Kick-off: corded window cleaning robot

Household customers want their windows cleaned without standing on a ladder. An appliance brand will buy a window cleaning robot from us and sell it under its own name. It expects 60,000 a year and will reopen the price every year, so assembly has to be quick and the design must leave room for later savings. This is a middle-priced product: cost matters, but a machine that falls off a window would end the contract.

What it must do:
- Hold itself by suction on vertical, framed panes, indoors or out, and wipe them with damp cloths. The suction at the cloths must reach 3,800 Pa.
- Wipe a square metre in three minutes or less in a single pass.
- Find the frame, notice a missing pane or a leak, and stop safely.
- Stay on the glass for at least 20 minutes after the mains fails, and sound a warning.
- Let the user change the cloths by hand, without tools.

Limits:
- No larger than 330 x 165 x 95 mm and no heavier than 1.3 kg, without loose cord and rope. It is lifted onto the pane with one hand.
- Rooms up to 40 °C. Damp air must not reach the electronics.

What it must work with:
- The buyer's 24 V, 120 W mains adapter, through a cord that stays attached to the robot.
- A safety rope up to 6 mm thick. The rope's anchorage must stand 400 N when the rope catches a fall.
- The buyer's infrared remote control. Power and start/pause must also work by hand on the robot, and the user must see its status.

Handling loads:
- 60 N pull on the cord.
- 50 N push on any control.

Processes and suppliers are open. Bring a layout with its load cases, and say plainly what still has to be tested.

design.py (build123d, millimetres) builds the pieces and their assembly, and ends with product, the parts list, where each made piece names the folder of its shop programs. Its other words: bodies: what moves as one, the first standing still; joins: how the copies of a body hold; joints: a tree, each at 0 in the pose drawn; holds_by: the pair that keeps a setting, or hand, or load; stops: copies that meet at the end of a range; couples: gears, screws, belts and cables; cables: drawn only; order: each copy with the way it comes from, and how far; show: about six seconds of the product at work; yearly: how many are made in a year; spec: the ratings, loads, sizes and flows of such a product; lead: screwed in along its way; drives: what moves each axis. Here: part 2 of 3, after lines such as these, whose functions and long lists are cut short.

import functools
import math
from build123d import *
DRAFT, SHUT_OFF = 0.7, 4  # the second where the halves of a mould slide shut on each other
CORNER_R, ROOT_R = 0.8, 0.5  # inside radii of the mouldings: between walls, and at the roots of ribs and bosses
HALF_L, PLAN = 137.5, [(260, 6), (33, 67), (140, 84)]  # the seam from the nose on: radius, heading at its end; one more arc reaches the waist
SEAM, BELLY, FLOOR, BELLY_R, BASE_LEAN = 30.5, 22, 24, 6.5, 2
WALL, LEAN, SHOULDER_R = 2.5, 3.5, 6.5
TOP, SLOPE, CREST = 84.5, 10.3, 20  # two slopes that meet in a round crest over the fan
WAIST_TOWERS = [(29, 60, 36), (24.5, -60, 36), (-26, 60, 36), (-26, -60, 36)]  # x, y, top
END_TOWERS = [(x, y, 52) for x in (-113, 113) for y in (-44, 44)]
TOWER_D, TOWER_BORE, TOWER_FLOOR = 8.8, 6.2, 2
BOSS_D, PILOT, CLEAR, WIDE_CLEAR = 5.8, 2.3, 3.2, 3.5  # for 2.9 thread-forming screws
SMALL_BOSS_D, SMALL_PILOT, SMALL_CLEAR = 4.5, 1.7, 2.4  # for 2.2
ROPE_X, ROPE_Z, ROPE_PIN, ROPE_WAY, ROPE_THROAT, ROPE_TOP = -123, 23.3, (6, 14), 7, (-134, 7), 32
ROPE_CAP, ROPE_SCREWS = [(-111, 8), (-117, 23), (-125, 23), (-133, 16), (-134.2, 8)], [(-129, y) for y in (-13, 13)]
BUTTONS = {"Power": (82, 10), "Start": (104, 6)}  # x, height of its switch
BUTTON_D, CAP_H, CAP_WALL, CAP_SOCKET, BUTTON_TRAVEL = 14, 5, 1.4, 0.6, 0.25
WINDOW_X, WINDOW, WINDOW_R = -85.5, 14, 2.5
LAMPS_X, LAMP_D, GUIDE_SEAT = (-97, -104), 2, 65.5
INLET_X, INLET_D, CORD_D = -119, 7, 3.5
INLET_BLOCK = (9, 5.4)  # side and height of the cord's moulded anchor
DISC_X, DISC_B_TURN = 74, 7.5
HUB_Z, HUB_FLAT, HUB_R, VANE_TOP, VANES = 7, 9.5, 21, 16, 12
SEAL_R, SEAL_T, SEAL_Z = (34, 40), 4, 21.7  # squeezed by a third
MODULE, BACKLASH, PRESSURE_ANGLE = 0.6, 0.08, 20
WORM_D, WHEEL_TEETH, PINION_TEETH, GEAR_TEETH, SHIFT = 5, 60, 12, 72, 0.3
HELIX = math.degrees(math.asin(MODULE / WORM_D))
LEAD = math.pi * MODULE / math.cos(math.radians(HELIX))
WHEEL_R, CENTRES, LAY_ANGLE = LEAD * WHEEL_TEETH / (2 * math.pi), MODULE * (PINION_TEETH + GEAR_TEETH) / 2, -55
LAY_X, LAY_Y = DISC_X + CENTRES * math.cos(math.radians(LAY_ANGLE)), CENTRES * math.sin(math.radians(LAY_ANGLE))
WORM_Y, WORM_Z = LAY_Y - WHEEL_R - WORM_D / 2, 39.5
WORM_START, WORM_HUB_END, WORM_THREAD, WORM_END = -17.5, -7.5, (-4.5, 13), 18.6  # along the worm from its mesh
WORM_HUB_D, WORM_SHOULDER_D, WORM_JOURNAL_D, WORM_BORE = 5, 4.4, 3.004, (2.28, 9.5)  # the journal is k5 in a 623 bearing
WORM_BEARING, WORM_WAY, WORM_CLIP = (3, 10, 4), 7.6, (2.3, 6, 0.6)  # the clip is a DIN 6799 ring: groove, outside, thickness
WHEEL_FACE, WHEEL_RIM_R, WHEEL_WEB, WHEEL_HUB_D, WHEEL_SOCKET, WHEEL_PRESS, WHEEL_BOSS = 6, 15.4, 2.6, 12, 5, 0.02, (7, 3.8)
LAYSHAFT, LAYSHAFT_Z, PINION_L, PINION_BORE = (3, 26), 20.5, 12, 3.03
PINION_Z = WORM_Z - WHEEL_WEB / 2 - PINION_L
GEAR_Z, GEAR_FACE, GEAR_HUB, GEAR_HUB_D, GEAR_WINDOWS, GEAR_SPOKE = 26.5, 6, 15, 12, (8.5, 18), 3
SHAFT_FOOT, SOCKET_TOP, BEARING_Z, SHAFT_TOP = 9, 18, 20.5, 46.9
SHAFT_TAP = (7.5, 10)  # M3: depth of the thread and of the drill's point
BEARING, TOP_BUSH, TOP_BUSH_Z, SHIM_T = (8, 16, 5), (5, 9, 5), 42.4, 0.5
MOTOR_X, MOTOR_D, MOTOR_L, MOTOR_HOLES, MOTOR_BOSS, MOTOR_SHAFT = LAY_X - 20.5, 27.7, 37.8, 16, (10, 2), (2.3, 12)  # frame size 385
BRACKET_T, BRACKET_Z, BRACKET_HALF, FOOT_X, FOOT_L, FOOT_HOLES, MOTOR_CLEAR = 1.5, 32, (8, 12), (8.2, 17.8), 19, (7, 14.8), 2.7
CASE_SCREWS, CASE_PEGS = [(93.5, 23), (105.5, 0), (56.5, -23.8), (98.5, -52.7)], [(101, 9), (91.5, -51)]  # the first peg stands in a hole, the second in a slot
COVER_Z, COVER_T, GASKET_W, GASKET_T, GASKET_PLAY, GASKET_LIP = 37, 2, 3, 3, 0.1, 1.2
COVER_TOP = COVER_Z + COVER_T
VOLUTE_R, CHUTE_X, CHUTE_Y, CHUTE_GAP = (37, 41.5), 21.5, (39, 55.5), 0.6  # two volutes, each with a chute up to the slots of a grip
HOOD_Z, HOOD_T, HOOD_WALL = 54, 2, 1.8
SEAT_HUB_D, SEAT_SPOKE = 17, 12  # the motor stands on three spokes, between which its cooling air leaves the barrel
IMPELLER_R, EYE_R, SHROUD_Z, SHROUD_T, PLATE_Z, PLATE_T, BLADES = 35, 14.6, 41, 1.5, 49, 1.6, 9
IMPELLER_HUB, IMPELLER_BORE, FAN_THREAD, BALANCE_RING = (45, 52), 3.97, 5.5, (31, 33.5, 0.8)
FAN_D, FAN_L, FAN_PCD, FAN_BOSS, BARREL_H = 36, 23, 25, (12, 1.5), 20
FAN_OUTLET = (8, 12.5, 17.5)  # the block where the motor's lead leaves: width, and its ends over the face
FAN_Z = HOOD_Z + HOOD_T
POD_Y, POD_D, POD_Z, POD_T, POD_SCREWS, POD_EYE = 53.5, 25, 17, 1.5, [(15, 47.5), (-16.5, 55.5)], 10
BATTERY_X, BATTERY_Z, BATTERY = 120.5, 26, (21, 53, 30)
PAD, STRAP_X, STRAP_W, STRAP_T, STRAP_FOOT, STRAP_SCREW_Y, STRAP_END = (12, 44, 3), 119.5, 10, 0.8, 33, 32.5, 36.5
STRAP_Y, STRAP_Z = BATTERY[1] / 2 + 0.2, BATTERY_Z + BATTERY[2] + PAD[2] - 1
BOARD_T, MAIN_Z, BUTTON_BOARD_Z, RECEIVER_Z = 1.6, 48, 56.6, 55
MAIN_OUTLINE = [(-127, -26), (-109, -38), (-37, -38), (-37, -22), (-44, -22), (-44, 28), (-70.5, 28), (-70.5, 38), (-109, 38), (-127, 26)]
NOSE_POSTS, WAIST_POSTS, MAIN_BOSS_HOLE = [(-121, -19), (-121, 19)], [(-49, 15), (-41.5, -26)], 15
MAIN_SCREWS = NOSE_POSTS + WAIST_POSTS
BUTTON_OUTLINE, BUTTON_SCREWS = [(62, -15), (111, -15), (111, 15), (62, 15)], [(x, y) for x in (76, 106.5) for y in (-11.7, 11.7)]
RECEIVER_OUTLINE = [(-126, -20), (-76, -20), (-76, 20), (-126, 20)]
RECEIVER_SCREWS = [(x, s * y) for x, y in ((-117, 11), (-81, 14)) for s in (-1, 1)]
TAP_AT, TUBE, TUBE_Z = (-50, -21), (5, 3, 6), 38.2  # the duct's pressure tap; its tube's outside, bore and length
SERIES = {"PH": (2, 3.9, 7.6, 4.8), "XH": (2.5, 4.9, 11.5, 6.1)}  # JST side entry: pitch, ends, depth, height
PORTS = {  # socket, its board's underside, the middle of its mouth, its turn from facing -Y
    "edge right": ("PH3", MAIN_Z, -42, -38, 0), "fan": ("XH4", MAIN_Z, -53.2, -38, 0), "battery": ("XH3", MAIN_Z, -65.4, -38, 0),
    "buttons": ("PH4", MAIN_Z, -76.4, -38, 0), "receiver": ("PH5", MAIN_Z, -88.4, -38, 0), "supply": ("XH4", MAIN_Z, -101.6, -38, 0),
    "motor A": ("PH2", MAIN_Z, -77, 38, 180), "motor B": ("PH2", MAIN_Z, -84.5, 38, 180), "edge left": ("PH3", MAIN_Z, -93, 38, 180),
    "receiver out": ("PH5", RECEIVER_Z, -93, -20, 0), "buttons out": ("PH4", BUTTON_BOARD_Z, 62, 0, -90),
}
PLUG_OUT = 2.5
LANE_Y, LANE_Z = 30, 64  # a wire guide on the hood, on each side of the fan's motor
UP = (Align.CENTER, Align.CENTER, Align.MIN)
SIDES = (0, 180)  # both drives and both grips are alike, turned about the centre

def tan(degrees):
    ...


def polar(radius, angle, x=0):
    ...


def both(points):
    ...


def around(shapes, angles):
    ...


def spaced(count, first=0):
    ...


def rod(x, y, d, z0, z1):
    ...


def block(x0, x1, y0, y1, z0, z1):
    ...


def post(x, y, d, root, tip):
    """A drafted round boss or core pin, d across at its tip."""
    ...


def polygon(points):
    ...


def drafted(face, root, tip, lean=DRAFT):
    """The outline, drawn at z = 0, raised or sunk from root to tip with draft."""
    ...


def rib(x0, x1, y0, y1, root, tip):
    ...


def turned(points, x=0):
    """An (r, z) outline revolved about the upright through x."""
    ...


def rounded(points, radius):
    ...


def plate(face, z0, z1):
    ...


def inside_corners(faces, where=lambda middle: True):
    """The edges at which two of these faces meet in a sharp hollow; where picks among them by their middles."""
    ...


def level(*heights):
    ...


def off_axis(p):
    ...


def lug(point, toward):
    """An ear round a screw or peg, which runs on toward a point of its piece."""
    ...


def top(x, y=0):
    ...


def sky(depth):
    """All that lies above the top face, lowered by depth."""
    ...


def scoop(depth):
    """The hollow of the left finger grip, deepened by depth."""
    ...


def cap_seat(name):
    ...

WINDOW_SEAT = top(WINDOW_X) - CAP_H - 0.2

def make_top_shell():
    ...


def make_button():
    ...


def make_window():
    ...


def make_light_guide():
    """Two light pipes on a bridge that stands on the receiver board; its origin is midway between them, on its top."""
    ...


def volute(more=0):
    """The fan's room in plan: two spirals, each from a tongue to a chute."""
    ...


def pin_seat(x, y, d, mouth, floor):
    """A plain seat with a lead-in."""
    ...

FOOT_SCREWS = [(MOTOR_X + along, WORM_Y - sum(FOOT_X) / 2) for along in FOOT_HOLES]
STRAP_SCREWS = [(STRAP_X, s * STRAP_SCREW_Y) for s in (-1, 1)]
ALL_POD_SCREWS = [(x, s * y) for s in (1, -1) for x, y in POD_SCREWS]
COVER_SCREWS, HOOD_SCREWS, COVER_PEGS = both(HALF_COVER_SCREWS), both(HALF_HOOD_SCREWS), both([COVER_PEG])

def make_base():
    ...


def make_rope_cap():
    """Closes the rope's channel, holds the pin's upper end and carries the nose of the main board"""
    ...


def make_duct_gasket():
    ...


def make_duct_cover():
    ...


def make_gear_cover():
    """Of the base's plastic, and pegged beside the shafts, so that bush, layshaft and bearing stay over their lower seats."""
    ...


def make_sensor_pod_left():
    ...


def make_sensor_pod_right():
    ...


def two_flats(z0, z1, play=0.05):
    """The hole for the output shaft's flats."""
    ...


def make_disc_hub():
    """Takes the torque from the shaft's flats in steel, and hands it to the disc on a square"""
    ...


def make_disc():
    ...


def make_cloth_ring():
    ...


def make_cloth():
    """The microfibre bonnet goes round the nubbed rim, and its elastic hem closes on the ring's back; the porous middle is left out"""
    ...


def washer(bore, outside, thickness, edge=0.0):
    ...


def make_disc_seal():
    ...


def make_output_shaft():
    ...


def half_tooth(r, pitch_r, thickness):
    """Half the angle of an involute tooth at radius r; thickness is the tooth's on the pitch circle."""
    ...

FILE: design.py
def spur(teeth, shift, less=0):
    """The outline of a spur gear with a tooth on +X, so much smaller all round."""
    pitch_r = MODULE * teeth / 2
    root_r, tip_r = (pitch_r + (shift + height) * MODULE - less for height in (-1.25, 1))
    start_r = max(pitch_r * math.cos(math.radians(PRESSURE_ANGLE)), root_r + 0.15)
    thickness = MODULE * (math.pi / 2 + 2 * shift * tan(PRESSURE_ANGLE)) - BACKLASH / 2 - 2 * less
    half = lambda r: half_tooth(r, pitch_r, thickness)
    root = half(start_r) + math.degrees(0.08 / root_r)
    with BuildLine() as tooth:
        for s in (-1, 1):
            Line(polar(root_r, s * root), polar(start_r, s * half(start_r)))
            ThreePointArc(*(polar(r, s * half(r)) for r in (start_r, (2 * start_r + tip_r) / 3, tip_r)))
        Line(polar(tip_r, -half(tip_r)), polar(tip_r, half(tip_r)))
        Line(polar(root_r, root), polar(root_r, 360 / teeth - root))
    return Face(Wire(around(list(tooth.edges()), spaced(teeth))))


def gear_windows():
    with BuildSketch() as windows:
        Circle(GEAR_WINDOWS[1])
        Circle(GEAR_WINDOWS[0], mode=Mode.SUBTRACT)
        for angle in (0, 60, 120):
            Rectangle(4 * GEAR_WINDOWS[1], GEAR_SPOKE, rotation=angle, mode=Mode.SUBTRACT)
        fillet(windows.vertices(), 1.5)
    return windows.faces()


def make_output_gear():
    """z = 0 is the face that lies on the shaft's collar."""
    with BuildPart() as gear:
        add([plate(spur(GEAR_TEETH, -SHIFT), 0, GEAR_FACE), rod(0, 0, GEAR_HUB_D, GEAR_FACE, GEAR_HUB)])
        fillet(gear.edges().filter_by(GeomType.CIRCLE).filter_by(lambda e: e.is_closed).sort_by(Axis.Z)[0], 0.5)
        add(two_flats(0, GEAR_HUB), mode=Mode.SUBTRACT)
        chamfer(gear.faces().sort_by(Axis.Z)[0].inner_wires()[0].edges(), 0.4)
        add([plate(window, 0, GEAR_FACE) for window in gear_windows()], mode=Mode.SUBTRACT)
    return gear.part


def make_pinion():
    """Runs on the layshaft; its upper teeth also drive in the worm wheel's hub."""
    with BuildPart() as pinion:
        add(plate(spur(PINION_TEETH, SHIFT), 0, PINION_L))
        add(rod(0, 0, PINION_BORE, 0, PINION_L), mode=Mode.SUBTRACT)
        chamfer(pinion.edges().filter_by(GeomType.CIRCLE).filter_by(lambda e: e.is_closed).sort_by(Axis.Z)[0], 0.3)
    return pinion.part


def wheel_blank():
    """The worm wheel as moulded; z = 0 is its middle plane."""
    web = WHEEL_WEB / 2
    with BuildPart() as blank:
        Cylinder(WHEEL_R + MODULE, WHEEL_FACE)
        add([post(0, 0, 2 * WHEEL_RIM_R, side * WHEEL_FACE / 2, side * web) for side in (-1, 1)], mode=Mode.SUBTRACT)
        add([post(0, 0, WHEEL_HUB_D, 0, -web - WHEEL_SOCKET), post(0, 0, WHEEL_BOSS[0], 0, WHEEL_BOSS[1])])
        add([plate(spur(PINION_TEETH, SHIFT, WHEEL_PRESS), -web - WHEEL_SOCKET, -web), rod(0, 0, LAYSHAFT[0] + 0.3, -web, WHEEL_BOSS[1])], mode=Mode.SUBTRACT)
    return blank.part


def make_worm_wheel():
    root_r, tip_r, reach = WHEEL_R - 1.25 * MODULE, WHEEL_R + MODULE + 0.2, WHEEL_FACE / 2 + 0.2
    half_gap = lambda r: 180 / WHEEL_TEETH - half_tooth(r, WHEEL_R, LEAD / 2 - BACKLASH)
    with BuildPart() as gap:
        for z in (-reach, 0, reach):
            middle = 180 / WHEEL_TEETH + math.degrees(z * tan(HELIX) / WHEEL_R)
            flanks = [[polar(r, middle + s * half_gap(r)) for r in (root_r, WHEEL_R, tip_r)] for s in (-1, 1)]
            with BuildSketch(Plane.XY.offset(z)):
                with BuildLine():
                    for flank in flanks:
                        ThreePointArc(*flank)
                    for end in (0, 2):
                        Line(flanks[0][end], flanks[1][end])
                make_face()
        loft()
    with BuildPart() as wheel:
        add(wheel_blank())
        add(around(gap.part, spaced(WHEEL_TEETH)), mode=Mode.SUBTRACT)
    return wheel.part


GROOVE_ROOT = LEAD / 2 - 2.4 * MODULE * tan(PRESSURE_ANGLE)  # width of the worm's groove at its root
WORM_TIP_R, WORM_ROOT_R = WORM_D / 2 + MODULE, WORM_D / 2 - 1.2 * MODULE
WORM_NECK_D, WORM_TAPER, CLIP_Z, CLIP_GROOVE_W = 2 * WORM_ROOT_R - 0.06, 1, WORM_THREAD[1] + WORM_BEARING[2], WORM_CLIP[2] + 0.05


def make_worm():
    """Single start, right hand, pressed on the motor's shaft. Its axis is z, with the mesh at z = 0, where a groove faces +X."""
    hub, neck, journal, clip, (start, end) = WORM_HUB_D / 2, WORM_NECK_D / 2, WORM_JOURNAL_D / 2, WORM_CLIP[0] / 2, WORM_THREAD
    bore, depth = WORM_BORE[0] / 2, WORM_START + WORM_BORE[1]
    mouth = GROOVE_ROOT / 2 + (WORM_TIP_R + 0.2 - WORM_ROOT_R) * tan(PRESSURE_ANGLE)
    with BuildPart() as groove:
        with BuildLine():
            path = Helix(LEAD, LEAD, WORM_D / 2)
        with BuildSketch(Plane.XZ):
            Polygon((WORM_ROOT_R, -GROOVE_ROOT / 2), (WORM_TIP_R + 0.2, -mouth), (WORM_TIP_R + 0.2, mouth), (WORM_ROOT_R, GROOVE_ROOT / 2), align=None)
        sweep(path=path, is_frenet=True)
    with BuildPart() as thread:
        add(turned([(0, start), (WORM_TIP_R, start), (WORM_TIP_R, end - WORM_TAPER), (WORM_SHOULDER_D / 2, end), (0, end)]).rotate(Axis.Z, 90))
        for k in range(math.floor(start / LEAD) - 1, math.ceil(end / LEAD) + 1):
            add(groove.part.translate((0, 0, k * LEAD)), mode=Mode.SUBTRACT)
    with BuildPart() as worm:
        add(thread.part)
        add(turned([(0, depth + 0.65), (bore, depth), (bore, WORM_START + 0.3), (bore + 0.3, WORM_START), (hub - 0.3, WORM_START), (hub, WORM_START + 0.3),
                    (hub, WORM_HUB_END), (neck, WORM_HUB_END), (neck, start), (0, start)]))
        add(turned([(0, end), (journal, end), (journal, CLIP_Z), (clip, CLIP_Z), (clip, CLIP_Z + CLIP_GROOVE_W), (journal, CLIP_Z + CLIP_GROOVE_W),
                    (journal, WORM_END - 0.3), (journal - 0.3, WORM_END), (0, WORM_END)]))
    return worm.part


def bracket_face():
    """The upright of the motor bracket about the worm's axis, from the inner end of its bend round to the outer."""
    (wide, high), bend = BRACKET_HALF, BRACKET_Z + 2 * BRACKET_T - WORM_Z
    relief = FOOT_X[0] - 1.6
    return [(FOOT_X[0], bend), (FOOT_X[0], bend + 0.4), (relief, bend + 0.4), (relief, 3 - high), (relief - 3, -high), (4 - wide, -high), (-wide, 4 - high),
            (-wide, high - 4), (4 - wide, high), (wide - 4, high), (FOOT_X[1], 2), (FOOT_X[1], bend)]


def make_motor_bracket():
    """The motor's face lies on y = 0, its axis is the y axis; the foot is bent forward, beside the worm."""
    foot, t = BRACKET_Z - WORM_Z, BRACKET_T
    with BuildPart() as bracket:
        with BuildSketch(Plane.XZ):
            add(polygon(bracket_face()))
            Circle(MOTOR_BOSS[0] / 2 + 0.05, mode=Mode.SUBTRACT)
            with GridLocations(0, MOTOR_HOLES, 1, 2):
                Circle(MOTOR_CLEAR / 2, mode=Mode.SUBTRACT)
        extrude(amount=-t)
        with BuildSketch(Plane.YZ.offset(FOOT_X[0])) as section:
            Polygon((0, foot), (FOOT_L, foot), (FOOT_L, foot + t), (t, foot + t), (t, foot + 2 * t + 0.3), (0, foot + 2 * t + 0.3), align=None)
            fillet(section.vertices().sort_by_distance((0, foot))[0], 2 * t)
            fillet(section.vertices().sort_by_distance((t, foot + t))[0], t)
        extrude(amount=FOOT_X[1] - FOOT_X[0])
        add([rod(sum(FOOT_X) / 2, y, WIDE_CLEAR, foot, foot + t) for y in FOOT_HOLES], mode=Mode.SUBTRACT)
    return bracket.part


def make_drive_motor():
    """Its face lies on z = 0 and its shaft points to +z; the lead leaves the suppression board on its +Y side."""
    back, r, bore = -MOTOR_L, MOTOR_D / 2, MOTOR_SHAFT[0] / 2 + 0.03
    with BuildPart() as motor:
        add(turned([(0, back - 2.5), (5, back - 2.5), (5, back - 1.6), (11.5, back - 1.6), (11.5, back), (r - 0.5, back), (r - 0.5, back + 5.5), (r, back + 5.5),
                    (r, -0.8), (r - 0.8, 0), (MOTOR_BOSS[0] / 2, 0), (MOTOR_BOSS[0] / 2, MOTOR_BOSS[1]), (bore, MOTOR_BOSS[1]), (bore, -8), (0, -8)]))
        add(block(-2.5, 2.5, 7, 11, back - 4, back - 1))
        add([rod(0, s * MOTOR_HOLES / 2, 2.5, -3, 0) for s in (-1, 1)], mode=Mode.SUBTRACT)
    return motor.part


def make_drive_motor_shaft():
    with BuildPart() as shaft:
        add(rod(0, 0, MOTOR_SHAFT[0], -7.9, MOTOR_SHAFT[1]))
        chamfer(shaft.edges().sort_by(Axis.Z)[-1], 0.2)
    return shaft.part


# ---------------------------------------------------------------- fan

def blade(thickness):
    """One backward-curved blade in plan."""
    with BuildSketch() as plan:
        with BuildLine():
            line = ThreePointArc(polar(EYE_R + 1.8, 0), polar(25, -32), polar(IMPELLER_R - 1.2, -54))
        SlotArc(line, thickness)
    return plan.face()


def balance_ring(face, way):
    """Stock for balancing: on the motor's shaft, the welded wheel is trimmed here in two planes to G 6.3; the cuts are left out"""
    inner, outer, height = BALANCE_RING
    return turned([(inner, face), (outer, face), (outer - 0.2, face + way * height), (inner + 0.2, face + way * height)])


def make_impeller():
    low, high = IMPELLER_HUB
    with BuildPart() as impeller:
        add(rod(0, 0, 2 * IMPELLER_R, PLATE_Z, PLATE_Z + PLATE_T))
        add(turned([(0, low), (4, low), (4.2, PLATE_Z - 1.5), (5.7, PLATE_Z), (4.5, PLATE_Z + PLATE_T), (4.4, high), (0, high)]))
        add(around(drafted(blade(1.3), PLATE_Z, SHROUD_Z + SHROUD_T - 0.4), spaced(BLADES)) + [balance_ring(PLATE_Z + PLATE_T, 1)])
        fillet(inside_corners(impeller.faces(), level(PLATE_Z)), ROOT_R)
        add((rod(0, 0, IMPELLER_BORE, low, high) & block(-3, 1.5, -3, 3, low, high)).solid(), mode=Mode.SUBTRACT)  # a light press, so that it runs true
    return impeller.part


def make_impeller_shroud():
    face = SHROUD_Z + SHROUD_T
    with BuildPart() as shroud:
        add(turned([(EYE_R + 0.3, SHROUD_Z - 1.2), (EYE_R + 1.4, SHROUD_Z - 1.2), (EYE_R + 1.5, SHROUD_Z), (IMPELLER_R, SHROUD_Z), (IMPELLER_R, face),
                    (EYE_R + 0.5, face), (EYE_R, face - 0.5), (EYE_R, SHROUD_Z - 0.9)]))
        add(balance_ring(SHROUD_Z, -1))
        add(around(plate(blade(1.25), face - 0.4, face), spaced(BLADES)), mode=Mode.SUBTRACT)  # these centre the blades, which are welded in; the shear joint's melt is left out
    return shroud.part


FAN_ANGLES = spaced(3, 90)
FAN_SCREWS = [polar(FAN_PCD / 2, a) for a in FAN_ANGLES]


def hood_body(more, roof):
    """The air's room in the hood, volutes and chutes, or with more the wall round it."""
    y = CHUTE_Y[0] - more + (TOP - roof) * tan(DRAFT)
    return drafted(volute(more), COVER_TOP, TOP).cut(rib(-2 * CHUTE_Y[1], 2 * CHUTE_Y[1], -y, y, TOP, roof))


def under_shell():
    """What the chutes' rims keep clear of."""
    return [sky(WALL + CHUTE_GAP)] + around(scoop(WALL + CHUTE_GAP), SIDES)


def make_fan_hood():
    """Its chutes lead the damp air straight out through the grips' slots, away from boards and gears.
    The wheel's back draws the motor's cooling air down the gap between barrel and can, and out through the windows in the seat."""
    inside, web_end = FAN_D / 2 + ROOT_R + 0.1, IMPELLER_R + 0.5  # the barrel's rounded root clears the motor, which its boss centres
    with BuildPart() as web:
        add(rib(inside + 1, web_end, -0.7, 0.7, FAN_Z, FAN_Z + 5))
        split(bisect_by=Plane((web_end, 0, FAN_Z + 0.8), z_dir=(tan(14), 0, 1)), keep=Keep.BOTTOM)
    with BuildPart() as comb:
        add(rib(-0.7, 0.7, LANE_Y - 3.5, LANE_Y + 3.5, FAN_Z, LANE_Z + 3))
        add(rib(-2, 2, LANE_Y - 1.5, LANE_Y + 1.5, LANE_Z + 3, LANE_Z - 1.6), mode=Mode.SUBTRACT)
    with BuildSketch() as windows:
        Circle(inside + 1)
        Circle(SEAT_HUB_D / 2, mode=Mode.SUBTRACT)
        for angle in FAN_ANGLES:
            Rectangle(FAN_D, SEAT_SPOKE, rotation=angle, align=(Align.MIN, Align.CENTER), mode=Mode.SUBTRACT)
        fillet(windows.vertices().sort_by_distance((0, 0, 0))[:2 * len(FAN_ANGLES)], CORNER_R)
    with BuildPart() as barrel:
        add(turned([(inside, HOOD_Z), (inside + 1.8, HOOD_Z), (inside + 1.8, FAN_Z), (inside + 1.6, FAN_Z + BARREL_H), (inside + 0.6, FAN_Z + BARREL_H), (inside + 0.2, FAN_Z + BARREL_H - 0.8)]))
        half = FAN_OUTLET[0] / 2 + 0.6
        add(rib(-FAN_D, 0, -half, half, FAN_Z + BARREL_H, FAN_Z + FAN_OUTLET[1] - 0.5), mode=Mode.SUBTRACT)
    with BuildPart() as hood:
        add(hood_body(HOOD_WALL, FAN_Z))
        with BuildSketch(Plane.XY.offset(COVER_TOP)):
            add([lug(p, (0, 0)) for p in HOOD_SCREWS])
        extrude(amount=HOOD_T)
        add([hood_body(0, HOOD_Z)] + under_shell() + [plate(window, HOOD_Z, FAN_Z) for window in windows.faces()], mode=Mode.SUBTRACT)
        add(barrel.part)
        fillet(inside_corners(hood.faces(), lambda p: p.Z > HOOD_Z - 0.1 and off_axis(p) > web_end), CORNER_R)
        add(around(web.part, spaced(6)) + around(comb.part, SIDES))
        fillet(inside_corners(hood.faces(), lambda p: FAN_Z - 0.1 < p.Z < FAN_Z + 3), ROOT_R)
        holes = [pin_seat(0, 0, FAN_BOSS[0] + 0.1, FAN_Z, HOOD_Z)] + [rod(x, y, CLEAR, HOOD_Z, FAN_Z) for x, y in FAN_SCREWS]
        add(holes + [rod(x, y, WIDE_CLEAR, COVER_TOP, COVER_TOP + HOOD_T) for x, y in HOOD_SCREWS], mode=Mode.SUBTRACT)
    return hood.part


def make_fan_motor():
    """Its face lies on z = 0 and its shaft points down; the lead leaves toward -X."""
    with BuildPart() as motor:
        add(turned([(2.55, -FAN_BOSS[1]), (FAN_BOSS[0] / 2, -FAN_BOSS[1]), (FAN_BOSS[0] / 2, 0), (FAN_D / 2, 0), (FAN_D / 2, FAN_L - 2.5), (FAN_D / 2 - 1.5, FAN_L - 1),
                    (6, FAN_L - 1), (6, FAN_L), (0, FAN_L), (0, 8), (2.55, 8)]))
        add(block(-FAN_D / 2 - 2.5, -FAN_D / 2 + 1, -FAN_OUTLET[0] / 2, FAN_OUTLET[0] / 2, *FAN_OUTLET[1:]))
        add([rod(x, y, 3, 0, 5.5) for x, y in FAN_SCREWS], mode=Mode.SUBTRACT)
    return motor.part


def make_fan_rotor():
    low, high = (z - FAN_Z for z in IMPELLER_HUB)
    with BuildPart() as rotor:
        add(turned([(0, low - FAN_THREAD), (1.5, low - FAN_THREAD), (1.5, low + 0.3), (2, low + 0.3), (2, high), (2.5, high), (2.5, 7.9), (0, 7.9)]))
        add(block(1.5, 3, -3, 3, low, high), mode=Mode.SUBTRACT)
    return rotor.part


# ---------------------------------------------------------------- battery, boards and what sits on them

def make_battery():
    with BuildPart() as battery:
        Box(*BATTERY, align=UP)
        fillet(battery.edges().filter_by(Axis.Y), 2)
    return battery.part


def make_battery_pad():
    with BuildPart() as pad:
        with BuildSketch():
            RectangleRounded(*PAD[:2], 2)
        extrude(amount=PAD[2])
    return pad.part


def make_battery_strap():
    t = STRAP_T
    half = [(STRAP_END, STRAP_FOOT), (STRAP_END, STRAP_FOOT + t), (STRAP_Y + t, STRAP_FOOT + t), (STRAP_Y + t, STRAP_Z + t)]
    inner = [(STRAP_Y, STRAP_Z), (STRAP_Y, STRAP_FOOT)]
    with BuildPart() as strap:
        with BuildSketch(Plane.YZ) as section:
            add(polygon(half + [(-y, z) for y, z in half[::-1] + inner[::-1]] + inner))
            for corners, radius in (([half[3], inner[1]], 2 * t), ([half[2], inner[0]], t)):
                fillet([section.vertices().sort_by_distance((s * y, z))[0] for y, z in corners for s in (-1, 1)], radius)
        extrude(amount=STRAP_W / 2, both=True)
        add([rod(0, y, CLEAR, STRAP_FOOT, STRAP_FOOT + t) for _, y in STRAP_SCREWS], mode=Mode.SUBTRACT)
    return strap.part


MAIN_HOLES = [(x, y, CLEAR) for x, y in MAIN_SCREWS] + [(-DISC_X, 0, MAIN_BOSS_HOLE)]
BUTTON_HOLES = [(x, y, SMALL_CLEAR) for x, y in BUTTON_SCREWS]
RECEIVER_HOLES = [(x, y, SMALL_CLEAR) for x, y in RECEIVER_SCREWS]
BOARD_CORNER = 1


def bare_board(points, holes):
    with BuildPart() as board:
        extrude(rounded(points, BOARD_CORNER), amount=BOARD_T, dir=(0, 0, 1))
        add([rod(x, y, d, 0, BOARD_T) for x, y, d in holes], mode=Mode.SUBTRACT)
    return board.part


def make_main_board():
    return bare_board(MAIN_OUTLINE, MAIN_HOLES)


def make_button_board():
    return bare_board(BUTTON_OUTLINE, BUTTON_HOLES)


def make_receiver_board():
    return bare_board(RECEIVER_OUTLINE, RECEIVER_HOLES)


def make_pressure_tube():
    return washer(TUBE[1], TUBE[0], TUBE[2])


def make_pressure_sensor():
    """SOP-6 with its port on top; its feet stand on z = 0."""
    with BuildPart() as sensor:
        Box(7, 7, 3, align=UP)
        with GridLocations(2.54, 8.6, 3, 2):
            Box(0.5, 1.6, 0.3, align=UP)
        add(rod(0, 0, TUBE[1] + 0.1, 3, 8))
        add(rod(0, 0, 1.2, 2, 8), mode=Mode.SUBTRACT)
    return sensor.part


def make_edge_sensor():
    """Its flange ends on z = 0; the lens looks down."""
    with BuildPart() as sensor:
        add(turned([(0, -1.2), (2.7, -1.2), (3, -1.9), (POD_EYE / 2 - 0.15, -1.9), (POD_EYE / 2 - 0.15, -1), (POD_EYE / 2 + 1, -1), (POD_EYE / 2 + 1, 0), (4, 0), (4, 7), (3.5, 7.5), (0, 7.5)]))
    return sensor.part


INLET_TOP = top(INLET_X) - 0.7


def make_power_inlet():
    """The anchor and sleeve that are moulded on the captive cord; it lies between the shell's boss and the receiver board."""
    side, height = INLET_BLOCK
    with BuildPart() as inlet:
        Box(side, side, height, align=UP)
        add(rod(0, 0, INLET_D - 0.2, 0, INLET_TOP - RECEIVER_Z - BOARD_T))
        fillet(inlet.edges().sort_by(Axis.Z)[-1], 0.8)
    return inlet.part


def make_switch_body():
    with BuildPart() as body:
        Box(6, 6, 3.5, align=UP)
        with GridLocations(7.5, 4.5, 2, 2):
            Box(1.5, 0.7, 0.3, align=UP)
        add(rod(0, 0, 3.6, 2.2 - BUTTON_TRAVEL, 3.5), mode=Mode.SUBTRACT)
    return body.part


def make_switch_plunger(height):
    with BuildPart() as plunger:
        add(rod(0, 0, 3.5, 2.2, height))
        chamfer(plunger.edges().sort_by(Axis.Z)[-1], 0.15)
    return plunger.part


def socket_size(kind):
    pitch, ends, depth, height = SERIES[kind[:2]]
    return pitch * (int(kind[2:]) - 1) + ends, depth, height


def make_socket(kind):
    """The middle of its mouth stands on the origin and faces -Y."""
    width, depth, height = socket_size(kind)
    with BuildPart() as socket:
        add(block(-width / 2, width / 2, 0, depth, 0, height))
        add([block(0.6 - width / 2, width / 2 - 0.6, 0, 5, 0.6, height - 0.6), block(-0.8, 0.8, 0, 3.5, 1, height)], mode=Mode.SUBTRACT)
    return socket.part


def make_plug(kind):
    width, _, height = socket_size(kind)
    with BuildPart() as plug:
        add(block(0.59 - width / 2, width / 2 - 0.59, -PLUG_OUT, 5, 0.59, height - 0.59))
        add([block(-width / 2, width / 2, -PLUG_OUT, 1 - PLUG_OUT, 0.59, height - 0.59), block(-0.7, 0.7, -PLUG_OUT, 3.3, 1, height)])
    return plug.part


# ---------------------------------------------------------------- standard parts

def pan_screw(d, length, head, high, point):
    with BuildPart() as screw:
        add(turned([(0, -length), (point[0] / 2, -length), (d / 2, point[1] - length), (d / 2, 0), (head / 2, 0), (head / 2, high), (0, high)]))
        fillet(screw.edges().filter_by(GeomType.CIRCLE).sort_by(Axis.Z)[-1], 0.55 * high)
        with BuildSketch(Plane.XY.offset(high)):
            Rectangle(0.55 * head, 0.13 * head)
            Rectangle(0.13 * head, 0.55 * head)
        extrude(amount=-0.55 * high, mode=Mode.SUBTRACT)
    return screw.part


def tapping_screw(d, length):
    return pan_screw(d, length, 1.9 * d, 0.83 * d, (0.2 * d, 0.8 * d))


def machine_screw(length):
    return pan_screw(3, length, 5.6, 2.4, (2.3, 0.36))


def make_worm_clip():
    groove, outside, thickness = WORM_CLIP
    with BuildPart() as clip:
        add(washer(groove, outside, thickness))
        add(plate(polygon([(0, -0.97), (1.2, -0.97), (outside / 2, -1.5), (outside / 2, 1.5), (1.2, 0.97), (0, 0.97)]), 0, thickness), mode=Mode.SUBTRACT)
    return clip.part


def make_nut():
    with BuildPart() as nut:
        with BuildSketch():
            RegularPolygon(2.75, 6, major_radius=False)
            Circle(1.5, mode=Mode.SUBTRACT)
        extrude(amount=2.4)
        add(turned([(1.5, 2.4), (2.6, 2.4), (2.6, 3.5), (2.2, 4), (1.5, 4)]))  # nylon insert
    return nut.part


def dowel(d, length):
    with BuildPart() as pin:
        Cylinder(d / 2, length, align=UP)
        chamfer(pin.edges().filter_by(GeomType.CIRCLE), d / 10)
    return pin.part


# ---------------------------------------------------------------- places

POSE = Rot(0, 0, 90)
DRIVES = [POSE * Rot(0, 0, 180), POSE]  # A, B
DISC_TURNS = [0, DISC_B_TURN]

DISCS = [side * Pos(DISC_X, 0, 0) * Rot(0, 0, turn) for side, turn in zip(DRIVES, DISC_TURNS)]
LAY_TURNS = [LAY_ANGLE + 180 + 180 / PINION_TEETH - turn * GEAR_TEETH / PINION_TEETH for turn in DISC_TURNS]  # a gap of each pinion meets a tooth of its gear
WHEELS = [side * Pos(LAY_X, LAY_Y, 0) * Rot(0, 0, turn) for side, turn in zip(DRIVES, LAY_TURNS)]
WORM_AXES = [side * Plane((LAY_X, WORM_Y, WORM_Z), x_dir=(0, 1, 0), z_dir=(1, 0, 0)).location for side in DRIVES]
WORMS = [axis * Rot(0, 0, -WHEEL_TEETH * turn) for axis, turn in zip(WORM_AXES, LAY_TURNS)]
FLIP = Rot(180, 0, 0)
HUB_PLACE = Pos(0, 0, SOCKET_TOP) * FLIP
KINDS = sorted({port[0] for port in PORTS.values()})


def at(x, y, z):
    return POSE * Pos(x, y, z)


def posed(x, y, z):
    """A point or direction of the body, as the product stands."""
    return [round(v, 4) for v in at(x, y, z).position]


def port_place(name):
    _, z, x, y, turn = PORTS[name]
    return Pos(x, y, z + BOARD_T) * Rot(0, 0, turn)


def ports(kind):
    return [POSE * port_place(name) for name, port in PORTS.items() if port[0] == kind]


def plug(name, out=0):
    """Where the lead leaves a plug, or a point so far out along it."""
    return tuple((port_place(name) * Pos(0, -PLUG_OUT - out, socket_size(PORTS[name][0])[2] / 2)).position)


def lead(d, colours, *corners):
    """The cores of a lead, bundled along straight runs and bent round each corner."""
    points, radius = [Vector(c) for c in corners], d / 2 / math.sin(math.pi / len(colours)) if colours[1:] else 0
    runs = [(b - a).normalized() for a, b in zip(points, points[1:])]
    cores = []
    for colour, angle in zip(colours, spaced(len(colours))):
        aside = runs[0].cross(Vector(0, 0, radius)).rotate(Axis((0, 0, 0), runs[0]), angle)
        through = [(points[0] + aside, runs[0])]
        for corner, before, after in zip(points[1:], runs, runs[1:]):
            reach = (3.5 * d + 2 * radius) * tan(before.get_angle(after) / 2)
            through.append((corner - before * reach + aside, before))
            aside = aside.rotate(Axis((0, 0, 0), before.cross(after)), before.get_angle(after))
            through.append((corner + after * reach + aside, after))
        through.append((points[-1] + aside, runs[-1]))
        cores.append({"d": d, "finish": f"{colour} rubber", "through": [["frame", posed(*p), posed(*way)] for p, way in through]})
    return cores


def copies(name, count):
    return [f"{name}-{k + 1}" for k in range(count)]


def put(*names, way=(0, 0, 1), travel=40):
    return {"put": [c for n in names for c in ([n] if isinstance(n, str) else n)], "from": posed(*way), "travel": travel}


def made(folder, material, finish, **more):
    return {"folder": folder, "material": material, "finish": finish, **more}


def bought(name, material, finish, grams, **more):
    return {"bought": name, "material": material, "finish": finish, "grams": grams, **more}


def thread(d, pitch, start, end, male=False):
    return {"male": male, "d": d, "pitch": pitch, "from": list(start), "to": list(end)}


def port_copy(part, name):
    kind = PORTS[name][0]
    return f"{part} {kind}-{[n for n in PORTS if PORTS[n][0] == kind].index(name) + 1}"


def on_board(z):
    return [name for name, port in PORTS.items() if port[1] == z]


def plug_in(names):
    return [put(port_copy("Plug", n), way=(*polar(1, PORTS[n][4] - 90), 0), travel=8) for n in names]


if __name__ == "__main__":
    disc, hub, ring, cloth, seal, shaft, gear, pinion, wheel, worm = (make() for make in (
        make_disc, make_disc_hub, make_cloth_ring, make_cloth, make_disc_seal, make_output_shaft, make_output_gear, make_pinion, make_worm_wheel, make_worm))
    bracket, motor, motor_shaft, clip, gear_cover, button, switch, sensor = (make() for make in (
        make_motor_bracket, make_drive_motor, make_drive_motor_shaft, make_worm_clip, make_gear_cover, make_button, make_switch_body, make_edge_sensor))
    outer, inner = washer(10.7, BEARING[1], BEARING[2], 0.2), washer(BEARING[0], 10.6, BEARING[2], 0.2)
    worm_outer, worm_inner = washer(5.3, *WORM_BEARING[1:], 0.15), washer(WORM_BEARING[0], 5.2, WORM_BEARING[2], 0.15)
    top_bush, top_shim, layshaft = washer(*TOP_BUSH, 0.3), washer(5.05, 10, SHIM_T), dowel(*LAYSHAFT)
    long_screw, hood_screw, small_screw = tapping_screw(2.9, 9.5), tapping_screw(2.9, 13), tapping_screw(2.2, 6.5)
    motor_screw, fan_screw, disc_screw = pan_screw(2.5, 4, 5, 2.1, (1.9, 0.3)), machine_screw(6), machine_screw(8)
    sockets, plugs = {k: make_socket(k) for k in KINDS}, {k: make_plug(k) for k in KINDS}
    on_switches = {name: at(x, 0, BUTTON_BOARD_Z + BOARD_T) for name, (x, _) in BUTTONS.items()}
    assembly = Compound(children=[
        POSE * make_base(),  # Base-1
        POSE * make_top_shell(),  # Top shell-1
        *[at(x, 0, cap_seat(name)) * button for name, (x, _) in BUTTONS.items()],  # Button
        at(WINDOW_X, 0, WINDOW_SEAT) * make_window(),  # Window-1
        at(sum(LAMPS_X) / 2, 0, GUIDE_SEAT) * make_light_guide(),  # Light guide-1
        POSE * make_sensor_pod_left(),  # Sensor pod left-1
        POSE * make_sensor_pod_right(),  # Sensor pod right-1
        *[at(0, s * POD_Y, BELLY) * sensor for s in (1, -1)],  # Edge sensor
        *[place * disc for place in DISCS],  # Disc
        *[place * HUB_PLACE * hub for place in DISCS],  # Disc hub
        *[place * ring for place in DISCS],  # Cloth ring
        *[place * cloth for place in DISCS],  # Cloth
        *[place * Pos(0, 0, SEAL_Z - SEAL_T) * seal for place in DISCS],  # Disc seal
        *[place * shaft for place in DISCS],  # Output shaft
        *[place * Pos(0, 0, GEAR_Z) * gear for place in DISCS],  # Output gear
        *[place * Pos(0, 0, BEARING_Z) * outer for place in DISCS],  # Bearing outer ring
        *[place * Pos(0, 0, BEARING_Z) * inner for place in DISCS],  # Bearing inner ring
        *[place * Pos(0, 0, GEAR_Z + GEAR_HUB) * top_shim for place in DISCS],  # Wheel shim
        *[place * Pos(0, 0, TOP_BUSH_Z) * top_bush for place in DISCS],  # Top bush
        *[side * Pos(LAY_X, LAY_Y, LAYSHAFT_Z) * layshaft for side in DRIVES],  # Layshaft
        *[place * Pos(0, 0, PINION_Z) * pinion for place in WHEELS],  # Pinion
        *[place * Pos(0, 0, WORM_Z) * wheel for place in WHEELS],  # Worm wheel
        *[place * worm for place in WORMS],  # Worm
        *[axis * Pos(0, 0, WORM_THREAD[1]) * worm_outer for axis in WORM_AXES],  # Worm bearing outer ring
        *[place * Pos(0, 0, WORM_THREAD[1]) * worm_inner for place in WORMS],  # Worm bearing inner ring
        *[place * Pos(0, 0, CLIP_Z) * clip for place in WORMS],  # Worm clip
        *[axis * Pos(0, 0, MOTOR_X - LAY_X) * motor for axis in WORM_AXES],  # Drive motor
        *[place * Pos(0, 0, MOTOR_X - LAY_X) * motor_shaft for place in WORMS],  # Drive motor shaft
        *[side * Pos(MOTOR_X, WORM_Y, WORM_Z) * Rot(0, 0, -90) * bracket for side in DRIVES],  # Motor bracket
        *[side * gear_cover for side in DRIVES],  # Gear cover
        at(0, 0, COVER_Z - GASKET_T) * make_duct_gasket(),  # Duct gasket-1
        POSE * make_duct_cover(),  # Duct cover-1
        POSE * make_fan_hood(),  # Fan hood-1
        at(0, 0, FAN_Z) * make_fan_motor(),  # Fan motor-1
        at(0, 0, FAN_Z) * make_fan_rotor(),  # Fan rotor-1
        POSE * make_impeller(),  # Impeller-1
        POSE * make_impeller_shroud(),  # Impeller shroud-1
        at(0, 0, IMPELLER_HUB[0] - 0.5) * washer(3.2, 7, 0.5),  # Impeller washer-1
        at(0, 0, IMPELLER_HUB[0] - 0.5) * FLIP * make_nut(),  # Impeller nut-1
        at(ROPE_X, 0, ROPE_Z) * dowel(*ROPE_PIN),  # Rope pin-1
        POSE * make_rope_cap(),  # Rope cap-1
        at(BATTERY_X, 0, BATTERY_Z) * make_battery(),  # Battery-1
        at(STRAP_X, 0, BATTERY_Z + BATTERY[2]) * make_battery_pad(),  # Battery pad-1
        at(STRAP_X, 0, 0) * make_battery_strap(),  # Battery strap-1
        at(0, 0, MAIN_Z) * make_main_board(),  # Main board-1
        at(0, 0, BUTTON_BOARD_Z) * make_button_board(),  # Button board-1
        at(0, 0, RECEIVER_Z) * make_receiver_board(),  # Receiver board-1
        at(*TAP_AT, MAIN_Z) * FLIP * make_pressure_sensor(),  # Pressure sensor-1
        at(*TAP_AT, TUBE_Z) * make_pressure_tube(),  # Pressure tube-1
        at(INLET_X, 0, RECEIVER_Z + BOARD_T) * make_power_inlet(),  # Power inlet-1
        on_switches["Power"] * switch,  # Power switch-1
        on_switches["Start"] * switch,  # Start switch-1
        on_switches["Power"] * make_switch_plunger(BUTTONS["Power"][1]),  # Power plunger-1
        on_switches["Start"] * make_switch_plunger(BUTTONS["Start"][1]),  # Start plunger-1
        *[place * sockets["PH2"] for place in ports("PH2")],  # Socket PH2
        *[place * sockets["PH3"] for place in ports("PH3")],  # Socket PH3
        *[place * sockets["PH4"] for place in ports("PH4")],  # Socket PH4
        *[place * sockets["PH5"] for place in ports("PH5")],  # Socket PH5
        *[place * sockets["XH3"] for place in ports("XH3")],  # Socket XH3
        *[place * sockets["XH4"] for place in ports("XH4")],  # Socket XH4
        *[place * plugs["PH2"] for place in ports("PH2")],  # Plug PH2
        *[place * plugs["PH3"] for place in ports("PH3")],  # Plug PH3
        *[place * plugs["PH4"] for place in ports("PH4")],  # Plug PH4
        *[place * plugs["PH5"] for place in ports("PH5")],  # Plug PH5
        *[place * plugs["XH3"] for place in ports("XH3")],  # Plug XH3
        *[place * plugs["XH4"] for place in ports("XH4")],  # Plug XH4
        *[at(x, y, z - TOWER_FLOOR) * FLIP * long_screw for x, y, z in WAIST_TOWERS + END_TOWERS],  # Shell screw
        *[at(x, y, COVER_TOP) * long_screw for x, y in COVER_SCREWS],  # Cover screw
        *[at(x, y, WORM_Z + COVER_T) * long_screw for x, y in both(CASE_SCREWS)],  # Gear cover screw
        *[at(x, y, ROPE_TOP + COVER_T) * long_screw for x, y in ROPE_SCREWS],  # Rope cap screw
        *[at(x, y, COVER_TOP + HOOD_T) * hood_screw for x, y in HOOD_SCREWS],  # Hood screw
        *[at(x, y, MAIN_Z + BOARD_T) * long_screw for x, y in MAIN_SCREWS],  # Main board screw
        *[at(x, y, STRAP_FOOT + STRAP_T) * long_screw for x, y in STRAP_SCREWS],  # Strap screw
        *[at(x, y, BRACKET_Z + BRACKET_T) * long_screw for x, y in both(FOOT_SCREWS)],  # Bracket screw
        *[at(x, y, BUTTON_BOARD_Z) * FLIP * small_screw for x, y in BUTTON_SCREWS],  # Button board screw
        *[at(x, y, RECEIVER_Z) * FLIP * small_screw for x, y in RECEIVER_SCREWS],  # Receiver board screw
        *[at(x, y, BELLY - POD_T) * FLIP * small_screw for x, y in ALL_POD_SCREWS],  # Pod screw
        *[axis * Pos(0, s * MOTOR_HOLES / 2, MOTOR_X - LAY_X + BRACKET_T) * motor_screw for axis in WORM_AXES for s in (-1, 1)],  # Motor screw
        *[at(x, y, HOOD_Z) * FLIP * fan_screw for x, y in FAN_SCREWS],  # Fan screw
        *[place * Pos(0, 0, HUB_Z) * FLIP * disc_screw for place in DISCS],  # Disc screw
    ])

WHITE, DOWN = "white plastic", (0, 0, -1)
DRIVE_MOTOR = "DC motor size 385 with suppression board, 24 V 12 W, 10500 rpm and 8 mNm rated at 0.48 A, 12 mNm at 0.7 A"
FAN_MOTOR = "brushless fan motor 36 mm, 1700 rpm/V, with speed-controlled driver for 10 to 26 V limited to 3 A, 24 V 72 W, 25000 rpm"
SWITCHES = {name: f"tactile switch 6 x 6 x {height}, 12 V 50 mA" for name, (_, height) in BUTTONS.items()}
BOARDS = {"Main board-1": MAIN_Z, "Button board-1": BUTTON_BOARD_Z, "Receiver board-1": RECEIVER_Z}
UNITS = list(enumerate("AB", 1))
MOTOR_LEADS = [(s * (MOTOR_X - MOTOR_L - 2.5), s * WORM_Y, WORM_Z + 11) for s in (-1, 1)]
FAN_LEAD = (-FAN_D / 2 - 2.5, 0, FAN_Z + 15)
SENSOR_TOP, ANCHOR_Z = BELLY + 7.5, RECEIVER_Z + BOARD_T + INLET_BLOCK[1] / 2
SPIN, CREEP = 195, 32  # degrees in one step of the turning disc and of the standing one

product = {
    "name": "Twin-disc window cleaning robot",
    "yearly": 60000,
    "pieces": {
        "Base": made("base", "ABS", WHITE),
        "Top shell": made("top_shell", "ABS", WHITE),
        "Button": made("button", "ABS", WHITE),
        "Window": made("window", "PC", "#3c3c3e plastic"),
        "Light guide": made("light_guide", "PC", "#2a2a2c plastic"),
        "Sensor pod left": made("sensor_pod_left", "ABS", WHITE),
        "Sensor pod right": made("sensor_pod_right", "ABS", WHITE),
        "Disc": made("disc", "ABS", WHITE),
        "Disc hub": made("disc_hub", "sintered stainless steel", "stainless steel"),
        "Cloth ring": made("cloth_ring", "ABS", WHITE),
        "Cloth": made("cloth", "fabric", "grey fabric"),
        "Disc seal": made("disc_seal", "foam", "dark grey foam"),  # soft foam with a PTFE face on the rubbing side
        "Output shaft": made("output_shaft", "stainless steel 303", "stainless steel", threads=[thread(3, 0.5, (0, 0, SHAFT_FOOT), (0, 0, SHAFT_FOOT + SHAFT_TAP[0]))]),
        "Output gear": made("output_gear", "sintered steel", "steel"),
        "Pinion": made("pinion", "case-hardening steel 16MnCr5", "steel"),
        "Worm wheel": made("worm_wheel", "acetal (POM)", "#eeeadc plastic"),
        "Worm": made("worm", "stainless steel 303", "stainless steel"),
        "Gear cover": made("gear_cover", "ABS", "dark grey plastic"),
        "Rope cap": made("rope_cap", "ABS", WHITE),
        "Motor bracket": made("motor_bracket", "galvanised steel DX51D", "zinc steel"),
        "Duct gasket": made("duct_gasket", "foam", "black foam"),  # self-adhesive
        "Duct cover": made("duct_cover", "PBT-GF30", "black plastic"),
        "Fan hood": made("fan_hood", "PBT-GF30", "dark grey plastic"),
        "Impeller": made("impeller", "PBT-GF30", "black plastic"),
        "Impeller shroud": made("impeller_shroud", "PBT-GF30", "black plastic"),
        "Battery pad": made("battery_pad", "foam", "black foam"),
        "Battery strap": made("battery_strap", "galvanised steel DX51D", "zinc steel"),
        "Pressure tube": made("pressure_tube", "silicone", "#e8e8e0 rubber"),
        "Main board": made("main_board", "FR4", "green"),
        "Button board": made("button_board", "FR4", "green"),
        "Receiver board": made("receiver_board", "FR4", "green"),
        "Drive motor": bought(DRIVE_MOTOR, "steel", "zinc steel", 77, threads=[thread(2.5, 0.45, (0, y, 0), (0, y, -3)) for y in (-MOTOR_HOLES / 2, MOTOR_HOLES / 2)]),
        "Drive motor shaft": bought(DRIVE_MOTOR, "steel", "steel", 0.6),
        "Fan motor": bought(FAN_MOTOR, "steel", "zinc steel", 108, threads=[thread(3, 0.5, (x, y, 0), (x, y, 5.5)) for x, y in FAN_SCREWS]),
        "Fan rotor": bought(FAN_MOTOR, "steel", "steel", 2, threads=[thread(3, 0.5, (0, 0, IMPELLER_HUB[0] - FAN_Z - FAN_THREAD), (0, 0, IMPELLER_HUB[0] - FAN_Z + 0.3), True)]),
        "Battery": bought("lithium-ion pack 4S 14.8 V 650 mAh with protection board and thermistor", "plastic", "#2a6fc0 plastic", 70),
        "Edge sensor": bought("infrared reflex sensor 3.3 V 20 mA with lead", "plastic", "black plastic", 1),
        "Pressure sensor": bought("gauge pressure sensor -10 kPa, 3.3 V, I2C, 3 mm port", "plastic", "black plastic", 0.4),
        "Power inlet": bought("captive DC cord 24 V 5 A with moulded strain relief", "plastic", "#c4c4c4 plastic", 1.5),
        **{f"{name} switch": bought(SWITCHES[name], "plastic", "steel", 0.25) for name in BUTTONS},
        **{f"{name} plunger": bought(SWITCHES[name], "plastic", "black plastic", 0.05) for name in BUTTONS},
        **{f"Socket {k}": bought(f"JST {k[:2]} side-entry socket, {k[2:]} poles", "plastic", "#f2eedf plastic", 0.3) for k in KINDS},
        **{f"Plug {k}": bought(f"JST {k[:2]} keyed plug, {k[2:]} poles", "plastic", "#f2eedf plastic", 0.2) for k in KINDS},
        "Bearing outer ring": {"bought": "BEARING 688"},
        "Bearing inner ring": {"bought": "BEARING 688"},
        "Worm bearing outer ring": {"bought": "BEARING 623"},
        "Worm bearing inner ring": {"bought": "BEARING 623"},
        "Worm clip": {"bought": "DIN6799 2.3"},
        "Top bush": bought("sintered bronze bush 5 x 9 x 5", "bronze", "bronze", 1.45),
        "Wheel shim": bought("shim ring 5 x 10 x 0.5, steel, DIN 988", "steel", "steel", 0.23),
        "Layshaft": {"bought": "ISO2338 3x26"},
        "Rope pin": {"bought": "ISO2338 6x14"},
        "Impeller washer": {"bought": "ISO7089 M3"},
        "Impeller nut": {"bought": "ISO10511 M3"},
        **{f"{name} screw": {"bought": "TAPPING 2.9x9.5"} for name in ("Shell", "Cover", "Gear cover", "Rope cap", "Main board", "Strap", "Bracket")},
        "Hood screw": {"bought": "TAPPING 2.9x13"},
        **{f"{name} screw": {"bought": "TAPPING 2.2x6.5"} for name in ("Button board", "Receiver board", "Pod")},
        "Motor screw": {"bought": "ISO7045 M2.5x4"},  # the motor, fan and disc screws come coated with thread locker
        "Fan screw": {"bought": "ISO7045 M3x6"},
        "Disc screw": {"bought": "ISO7045 M3x8"},
    },
    "bodies": {
        "frame": ["Base-1"],
        **{f"disc {u}": [f"{p}-{n}" for p in ("Output shaft", "Output gear", "Bearing inner ring", "Wheel shim", "Disc hub", "Disc", "Cloth ring", "Cloth", "Disc screw")] for n, u in UNITS},
        **{f"wheel {u}": [f"Pinion-{n}", f"Worm wheel-{n}"] for n, u in UNITS},
        **{f"worm {u}": [f"{p}-{n}" for p in ("Worm", "Drive motor shaft", "Worm bearing inner ring", "Worm clip")] for n, u in UNITS},
        "fan": ["Fan rotor-1", "Impeller-1", "Impeller shroud-1", "Impeller washer-1", "Impeller nut-1"],
        **{f"{name.lower()} button": [f"Button-{n}", f"{name} plunger-1"] for n, name in enumerate(BUTTONS, 1)},
    },
    "joins": [
        *[[f"{a}-{n}", b if b[-1] == "1" else f"{b}-{n}", how] for n, _ in UNITS for a, b, how in (
            ("Bearing outer ring", "Base-1", "press"), ("Bearing inner ring", "Output shaft", "press"), ("Top bush", "Gear cover", "press"),
            ("Layshaft", "Base-1", "press"), ("Pinion", "Worm wheel", "press"), ("Worm", "Drive motor shaft", "press"), ("Worm bearing inner ring", "Worm", "press"),
            ("Worm clip", "Worm", "snap"), ("Disc seal", "Base-1", "glue"), ("Disc", "Disc hub", "overmould"), ("Cloth ring", "Disc", "snap"),
            ("Cloth", "Cloth ring", "press"))],  # the cloth holds by an elastic hem
        ["Window-1", "Top shell-1", "glue"], ["Battery pad-1", "Battery-1", "glue"], ["Duct gasket-1", "Duct cover-1", "glue"], ["Rope pin-1", "Rope cap-1", "press"],
        ["Impeller shroud-1", "Impeller-1", "weld"], ["Impeller-1", "Fan rotor-1", "press"],
        ["Pressure tube-1", "Duct cover-1", "press"], ["Pressure tube-1", "Pressure sensor-1", "press"], ["Pressure sensor-1", "Main board-1", "solder"],
        *[[f"{name} switch-1", "Button board-1", "solder"] for name in BUTTONS],
        *[[f"Button-{n}", f"{name} plunger-1", "press"] for n, name in enumerate(BUTTONS, 1)],  # a light push fit that carries no load
        *[[port_copy("Socket", name), board, "solder"] for board, z in BOARDS.items() for name in on_board(z)],
        *[[port_copy("Plug", name), port_copy("Socket", name), "press"] for name in PORTS],  # keyed plugs with a friction lock
    ],
    "joints": [
        *[{"name": f"disc {u}", "type": "hinge", "on": "frame", "moves": f"disc {u}", "at": posed(s * DISC_X, 0, BEARING_Z), "axis": [0, 0, 1]} for u, s in zip("AB", (-1, 1))],
        *[{"name": f"wheel {u}", "type": "hinge", "on": "frame", "moves": f"wheel {u}", "at": posed(s * LAY_X, s * LAY_Y, WORM_Z), "axis": [0, 0, 1]} for u, s in zip("AB", (-1, 1))],
        *[{"name": f"worm {u}", "type": "hinge", "on": "frame", "moves": f"worm {u}", "at": posed(s * LAY_X, s * WORM_Y, WORM_Z), "axis": posed(s, 0, 0)} for u, s in zip("AB", (-1, 1))],
        {"name": "fan", "type": "hinge", "on": "frame", "moves": "fan", "at": [0, 0, FAN_Z], "axis": [0, 0, 1]},
        *[{"name": f"{name.lower()} button", "type": "slide", "on": "frame", "moves": f"{name.lower()} button", "at": posed(x, 0, cap_seat(name)), "axis": [0, 0, -1],
           "range": [0, BUTTON_TRAVEL], "holds_by": [f"{name} switch-1", f"{name} plunger-1"]} for name, (x, _) in BUTTONS.items()],
    ],
    "stops": [{"joint": f"{name.lower()} button", "at": BUTTON_TRAVEL, "between": [f"{name} plunger-1", f"{name} switch-1"]} for name in BUTTONS],  # the upper stop is inside each switch
    "couples": [couple for n, u in UNITS for couple in (
        {"follows": f"wheel {u}", "drive": f"disc {u}", "ratio": -GEAR_TEETH / PINION_TEETH, "between": [f"Pinion-{n}", f"Output gear-{n}"]},
        {"follows": f"worm {u}", "drive": f"wheel {u}", "ratio": -WHEEL_TEETH, "between": [f"Worm-{n}", f"Worm wheel-{n}"]})],
    "drives": [
        # 8 mNm x 360 x 0.54 for both stages, less 0.05 N m for the seal; 10500 rpm / 360 = 29 rpm. Each case holds 2 g of PAO grease that suits plastics.
        # At 3800 Pa a cloth with a friction of 0.5 takes 1.5 N m; on a duller pane the controller steps the suction down
        *[{"joint": f"disc {u}", "by": [f"Drive motor-{n}", f"Drive motor shaft-{n}"], "rated": 1.5, "peak": 2.3, "speed": 175} for n, u in UNITS],
        # A tip speed of 92 m/s gives 4500 Pa in the wheel and 3800 Pa at the cloths, or 97 N on both discs, for 62 W.
        # The winding reaches 18000 rpm on the nearly empty pack's 11.5 V: 2000 Pa and 51 N for 23 W, which lasts 20 minutes
        {"joint": "fan", "by": ["Fan motor-1", "Fan rotor-1"], "rated": 0.022, "peak": 0.022, "speed": 150000},
    ],
    # Rails
    #   24 V, 5 A: the mains adapter, through the captive cord and a 5 A fuse on the main board. At most 3 + 1.4 + 0.22 + 0.05 = 4.7 A are drawn.
    #   VSYS, 3.1 A: 24 V or else the 14.8 V pack, through its fuse, a MOSFET and a Schottky diode, so that the fan runs on when the mains fails.
    #     VSYS itself holds that MOSFET on, and a resistor asks for full fan speed: a reset of the controller leaves the grip on. The controller reads the pack's voltage.
    #   VDRIVE, 1.4 A: 24 V through a MOSFET that the start/pause button opens and the controller keeps open; it cuts both disc drives and leaves the fan running.
    #   3.3 V, 0.3 A: step-down converter from VSYS. Charger: step-down from 24 V, 0.28 A up to 16.6 V, stopped by the pack's thermistor.
    # Loads and inputs
    #   Fan, 3 A peak: VSYS, speed command and speed signal to its own driver; fan lead.
    #   Drive motors A and B, 0.7 A peak each: one DRV8870 bridge with a current shunt each; motor leads. The worms and the motors' drag hold, so there are no brakes.
    #   Edge sensors: 3.3 V and an analogue input each; edge leads. Gyro and pressure sensor: I2C on the main board.
    #   Sounder, 0.2 A peak: 3.3 V through a transistor on the main board; it warns when the mains fails.
    #   Power and start/pause buttons: two inputs; button lead. Infrared receiver and two lamps: one input, two outputs; receiver lead.
    "cables": [
        *lead(CORD_D, ["light grey"], (INLET_X, 0, INLET_TOP), (INLET_X, 0, 82), (-HALF_L - 30, 0, 69)),  # the rest of the cord, with its screw-locked plug, is left out
        *lead(1.3, ["red", "black", "yellow", "blue"], plug("fan"), plug("fan", 7), (-47, -47, 69), (-32, 0, FAN_LEAD[2]), FAN_LEAD),
        *lead(1.3, ["red", "black", "white"], plug("battery"), plug("battery", 7), (-63, -46, LANE_Z + 1), (-50, -LANE_Y, LANE_Z), (45, -LANE_Y, LANE_Z), (96, -19, 51),
             (BATTERY_X - BATTERY[0] / 2, -19, 51)),
        *lead(1, ["red", "black"], MOTOR_LEADS[0], (*MOTOR_LEADS[0][:2], 56.5), (-66, 48, 56.5), plug("motor A", 7.5), plug("motor A")),
        *lead(1, ["red", "black"], MOTOR_LEADS[1], (*MOTOR_LEADS[1][:2], 60.3), (27, 20, 60.3), (15, LANE_Y, LANE_Z), (-25, LANE_Y, LANE_Z), (-72, 52, 59), plug("motor B", 11), plug("motor B")),
        *lead(0.8, ["red", "black", "yellow"], (0, -POD_Y, SENSOR_TOP), (0, -POD_Y, 34.3), (-42, -46.5, 34.3), plug("edge right", 6), plug("edge right")),
        *lead(0.8, ["red", "black", "yellow"], (0, POD_Y, SENSOR_TOP), (0, POD_Y, 34.3), (-14, 52, 34.3), (-30, 53.4, 29), (-50, 59, 29), (-56, 58.5, 48), (-93, 54, 48),
             plug("edge left", 6), plug("edge left")),
        # The three leads to the shell have service loops, so that it can lie beside the base while they are plugged
        *lead(1.3, ["black", "black", "red", "red"], (INLET_X + INLET_BLOCK[0] / 2, 0, ANCHOR_Z), (INLET_X + 9.5, 0, ANCHOR_Z), (-99, -37, 60), (-96, -53.5, 60), (-96, -53.5, 27), (-50, -60, 27), (-50, -52, 39.5),
             (*plug("supply", 7)[:2], 39.5), plug("supply", 7), plug("supply")),
        *lead(0.8, ["red", "black", "yellow", "blue", "white"], plug("receiver out"), plug("receiver out", 7), (-86, -56, 59), (-86, -56, 32.5), (-59, -57, 32.5), (-59, -57, 43.3),
             (*plug("receiver", 6)[:2], 43.3), plug("receiver", 6), plug("receiver")),
        *lead(0.8, ["red", "white", "blue", "black"], plug("buttons out"), plug("buttons out", 9), (44, -23.5, 67.5), (-15, -23.5, 67.5), (-56, -23.5, 60),
             (*plug("buttons", 12)[:2], 61), plug("buttons", 12), plug("buttons")),
    ],
    "order": [
        put("Base-1"),
        *[put(f"Bearing outer ring-{n}", f"Bearing inner ring-{n}") for n, _ in UNITS],
        put(copies("Disc seal", 2), way=DOWN), put(copies("Layshaft", 2)),
        put(copies("Output shaft", 2)), put(copies("Output gear", 2)), put(copies("Wheel shim", 2)),
        *[step for (n, u), s in zip(UNITS, (-1, 1)) for step in (
            {"group": f"worm {u}", "steps": [  # the bearing is pressed on while the worm's hub stands on an anvil
                put(f"Worm-{n}"), put(f"Worm bearing outer ring-{n}", f"Worm bearing inner ring-{n}", way=(s, 0, 0)),
                put(f"Worm clip-{n}", way=-Plane(POSE.inverse() * WORMS[n - 1]).x_dir, travel=15)]},
            {"group": f"drive {u}", "steps": [
                put(f"Drive motor-{n}", f"Drive motor shaft-{n}"), put(f"Motor bracket-{n}", way=(s, 0, 0)),
                put(f"Motor screw-{2 * n - 1}", f"Motor screw-{2 * n}", way=(s, 0, 0)), put(f"@worm {u}", way=(s, 0, 0))]},
            put(f"@drive {u}"),
            {"group": f"wheel {u}", "steps": [put(f"Worm wheel-{n}"), put(f"Pinion-{n}", way=DOWN)]},
            {**put(f"@wheel {u}"), "lead": 2 * math.pi * WHEEL_R / tan(HELIX), "at": posed(s * LAY_X, s * LAY_Y, WORM_Z)})],  # its slanted teeth turn it a little as it goes in
        put(copies("Bracket screw", 4)),
        {"group": "cover", "steps": [put("Duct cover-1"), put("Duct gasket-1", way=DOWN), put("Pressure tube-1")]},
        put("@cover"), put(copies("Cover screw", 4)),
        *[step for n, u in UNITS for step in ({"group": f"gear cover {u}", "steps": [put(f"Gear cover-{n}"), put(f"Top bush-{n}", way=DOWN)]}, put(f"@gear cover {u}"))],
        put(copies("Gear cover screw", 8)),
        {"group": "rope cap", "steps": [put("Rope cap-1"), put("Rope pin-1", way=DOWN)]}, put("@rope cap"), put(copies("Rope cap screw", 2)),
        {"group": "impeller", "steps": [put("Impeller-1"), put("Impeller shroud-1", way=DOWN)]},
        {"group": "fan", "steps": [put("Fan hood-1"), put("Fan motor-1", "Fan rotor-1"), put(copies("Fan screw", 3), way=DOWN), put("@impeller", way=DOWN),
                                   put("Impeller washer-1", way=DOWN), put("Impeller nut-1", way=DOWN)]},
        put("@fan"), put(copies("Hood screw", 4)),
        {"group": "main board", "steps": [put("Main board-1"), put("Pressure sensor-1", way=DOWN), put([port_copy("Socket", name) for name in on_board(MAIN_Z)])]},
        put("@main board"), put(copies("Main board screw", 4)),
        put("Battery-1"), put("Battery pad-1"), put("Battery strap-1"), put(copies("Strap screw", 2)),
        put(copies("Edge sensor", 2), way=DOWN), put("Sensor pod left-1", "Sensor pod right-1", way=DOWN), put(copies("Pod screw", 4), way=DOWN),
        *plug_in(on_board(MAIN_Z)),
        {"group": "button board", "steps": [put("Button board-1"), put([port_copy("Socket", name) for name in on_board(BUTTON_BOARD_Z)]),
                                            *[put(f"{name} switch-1", f"{name} plunger-1") for name in BUTTONS], put(copies("Button", 2))]},
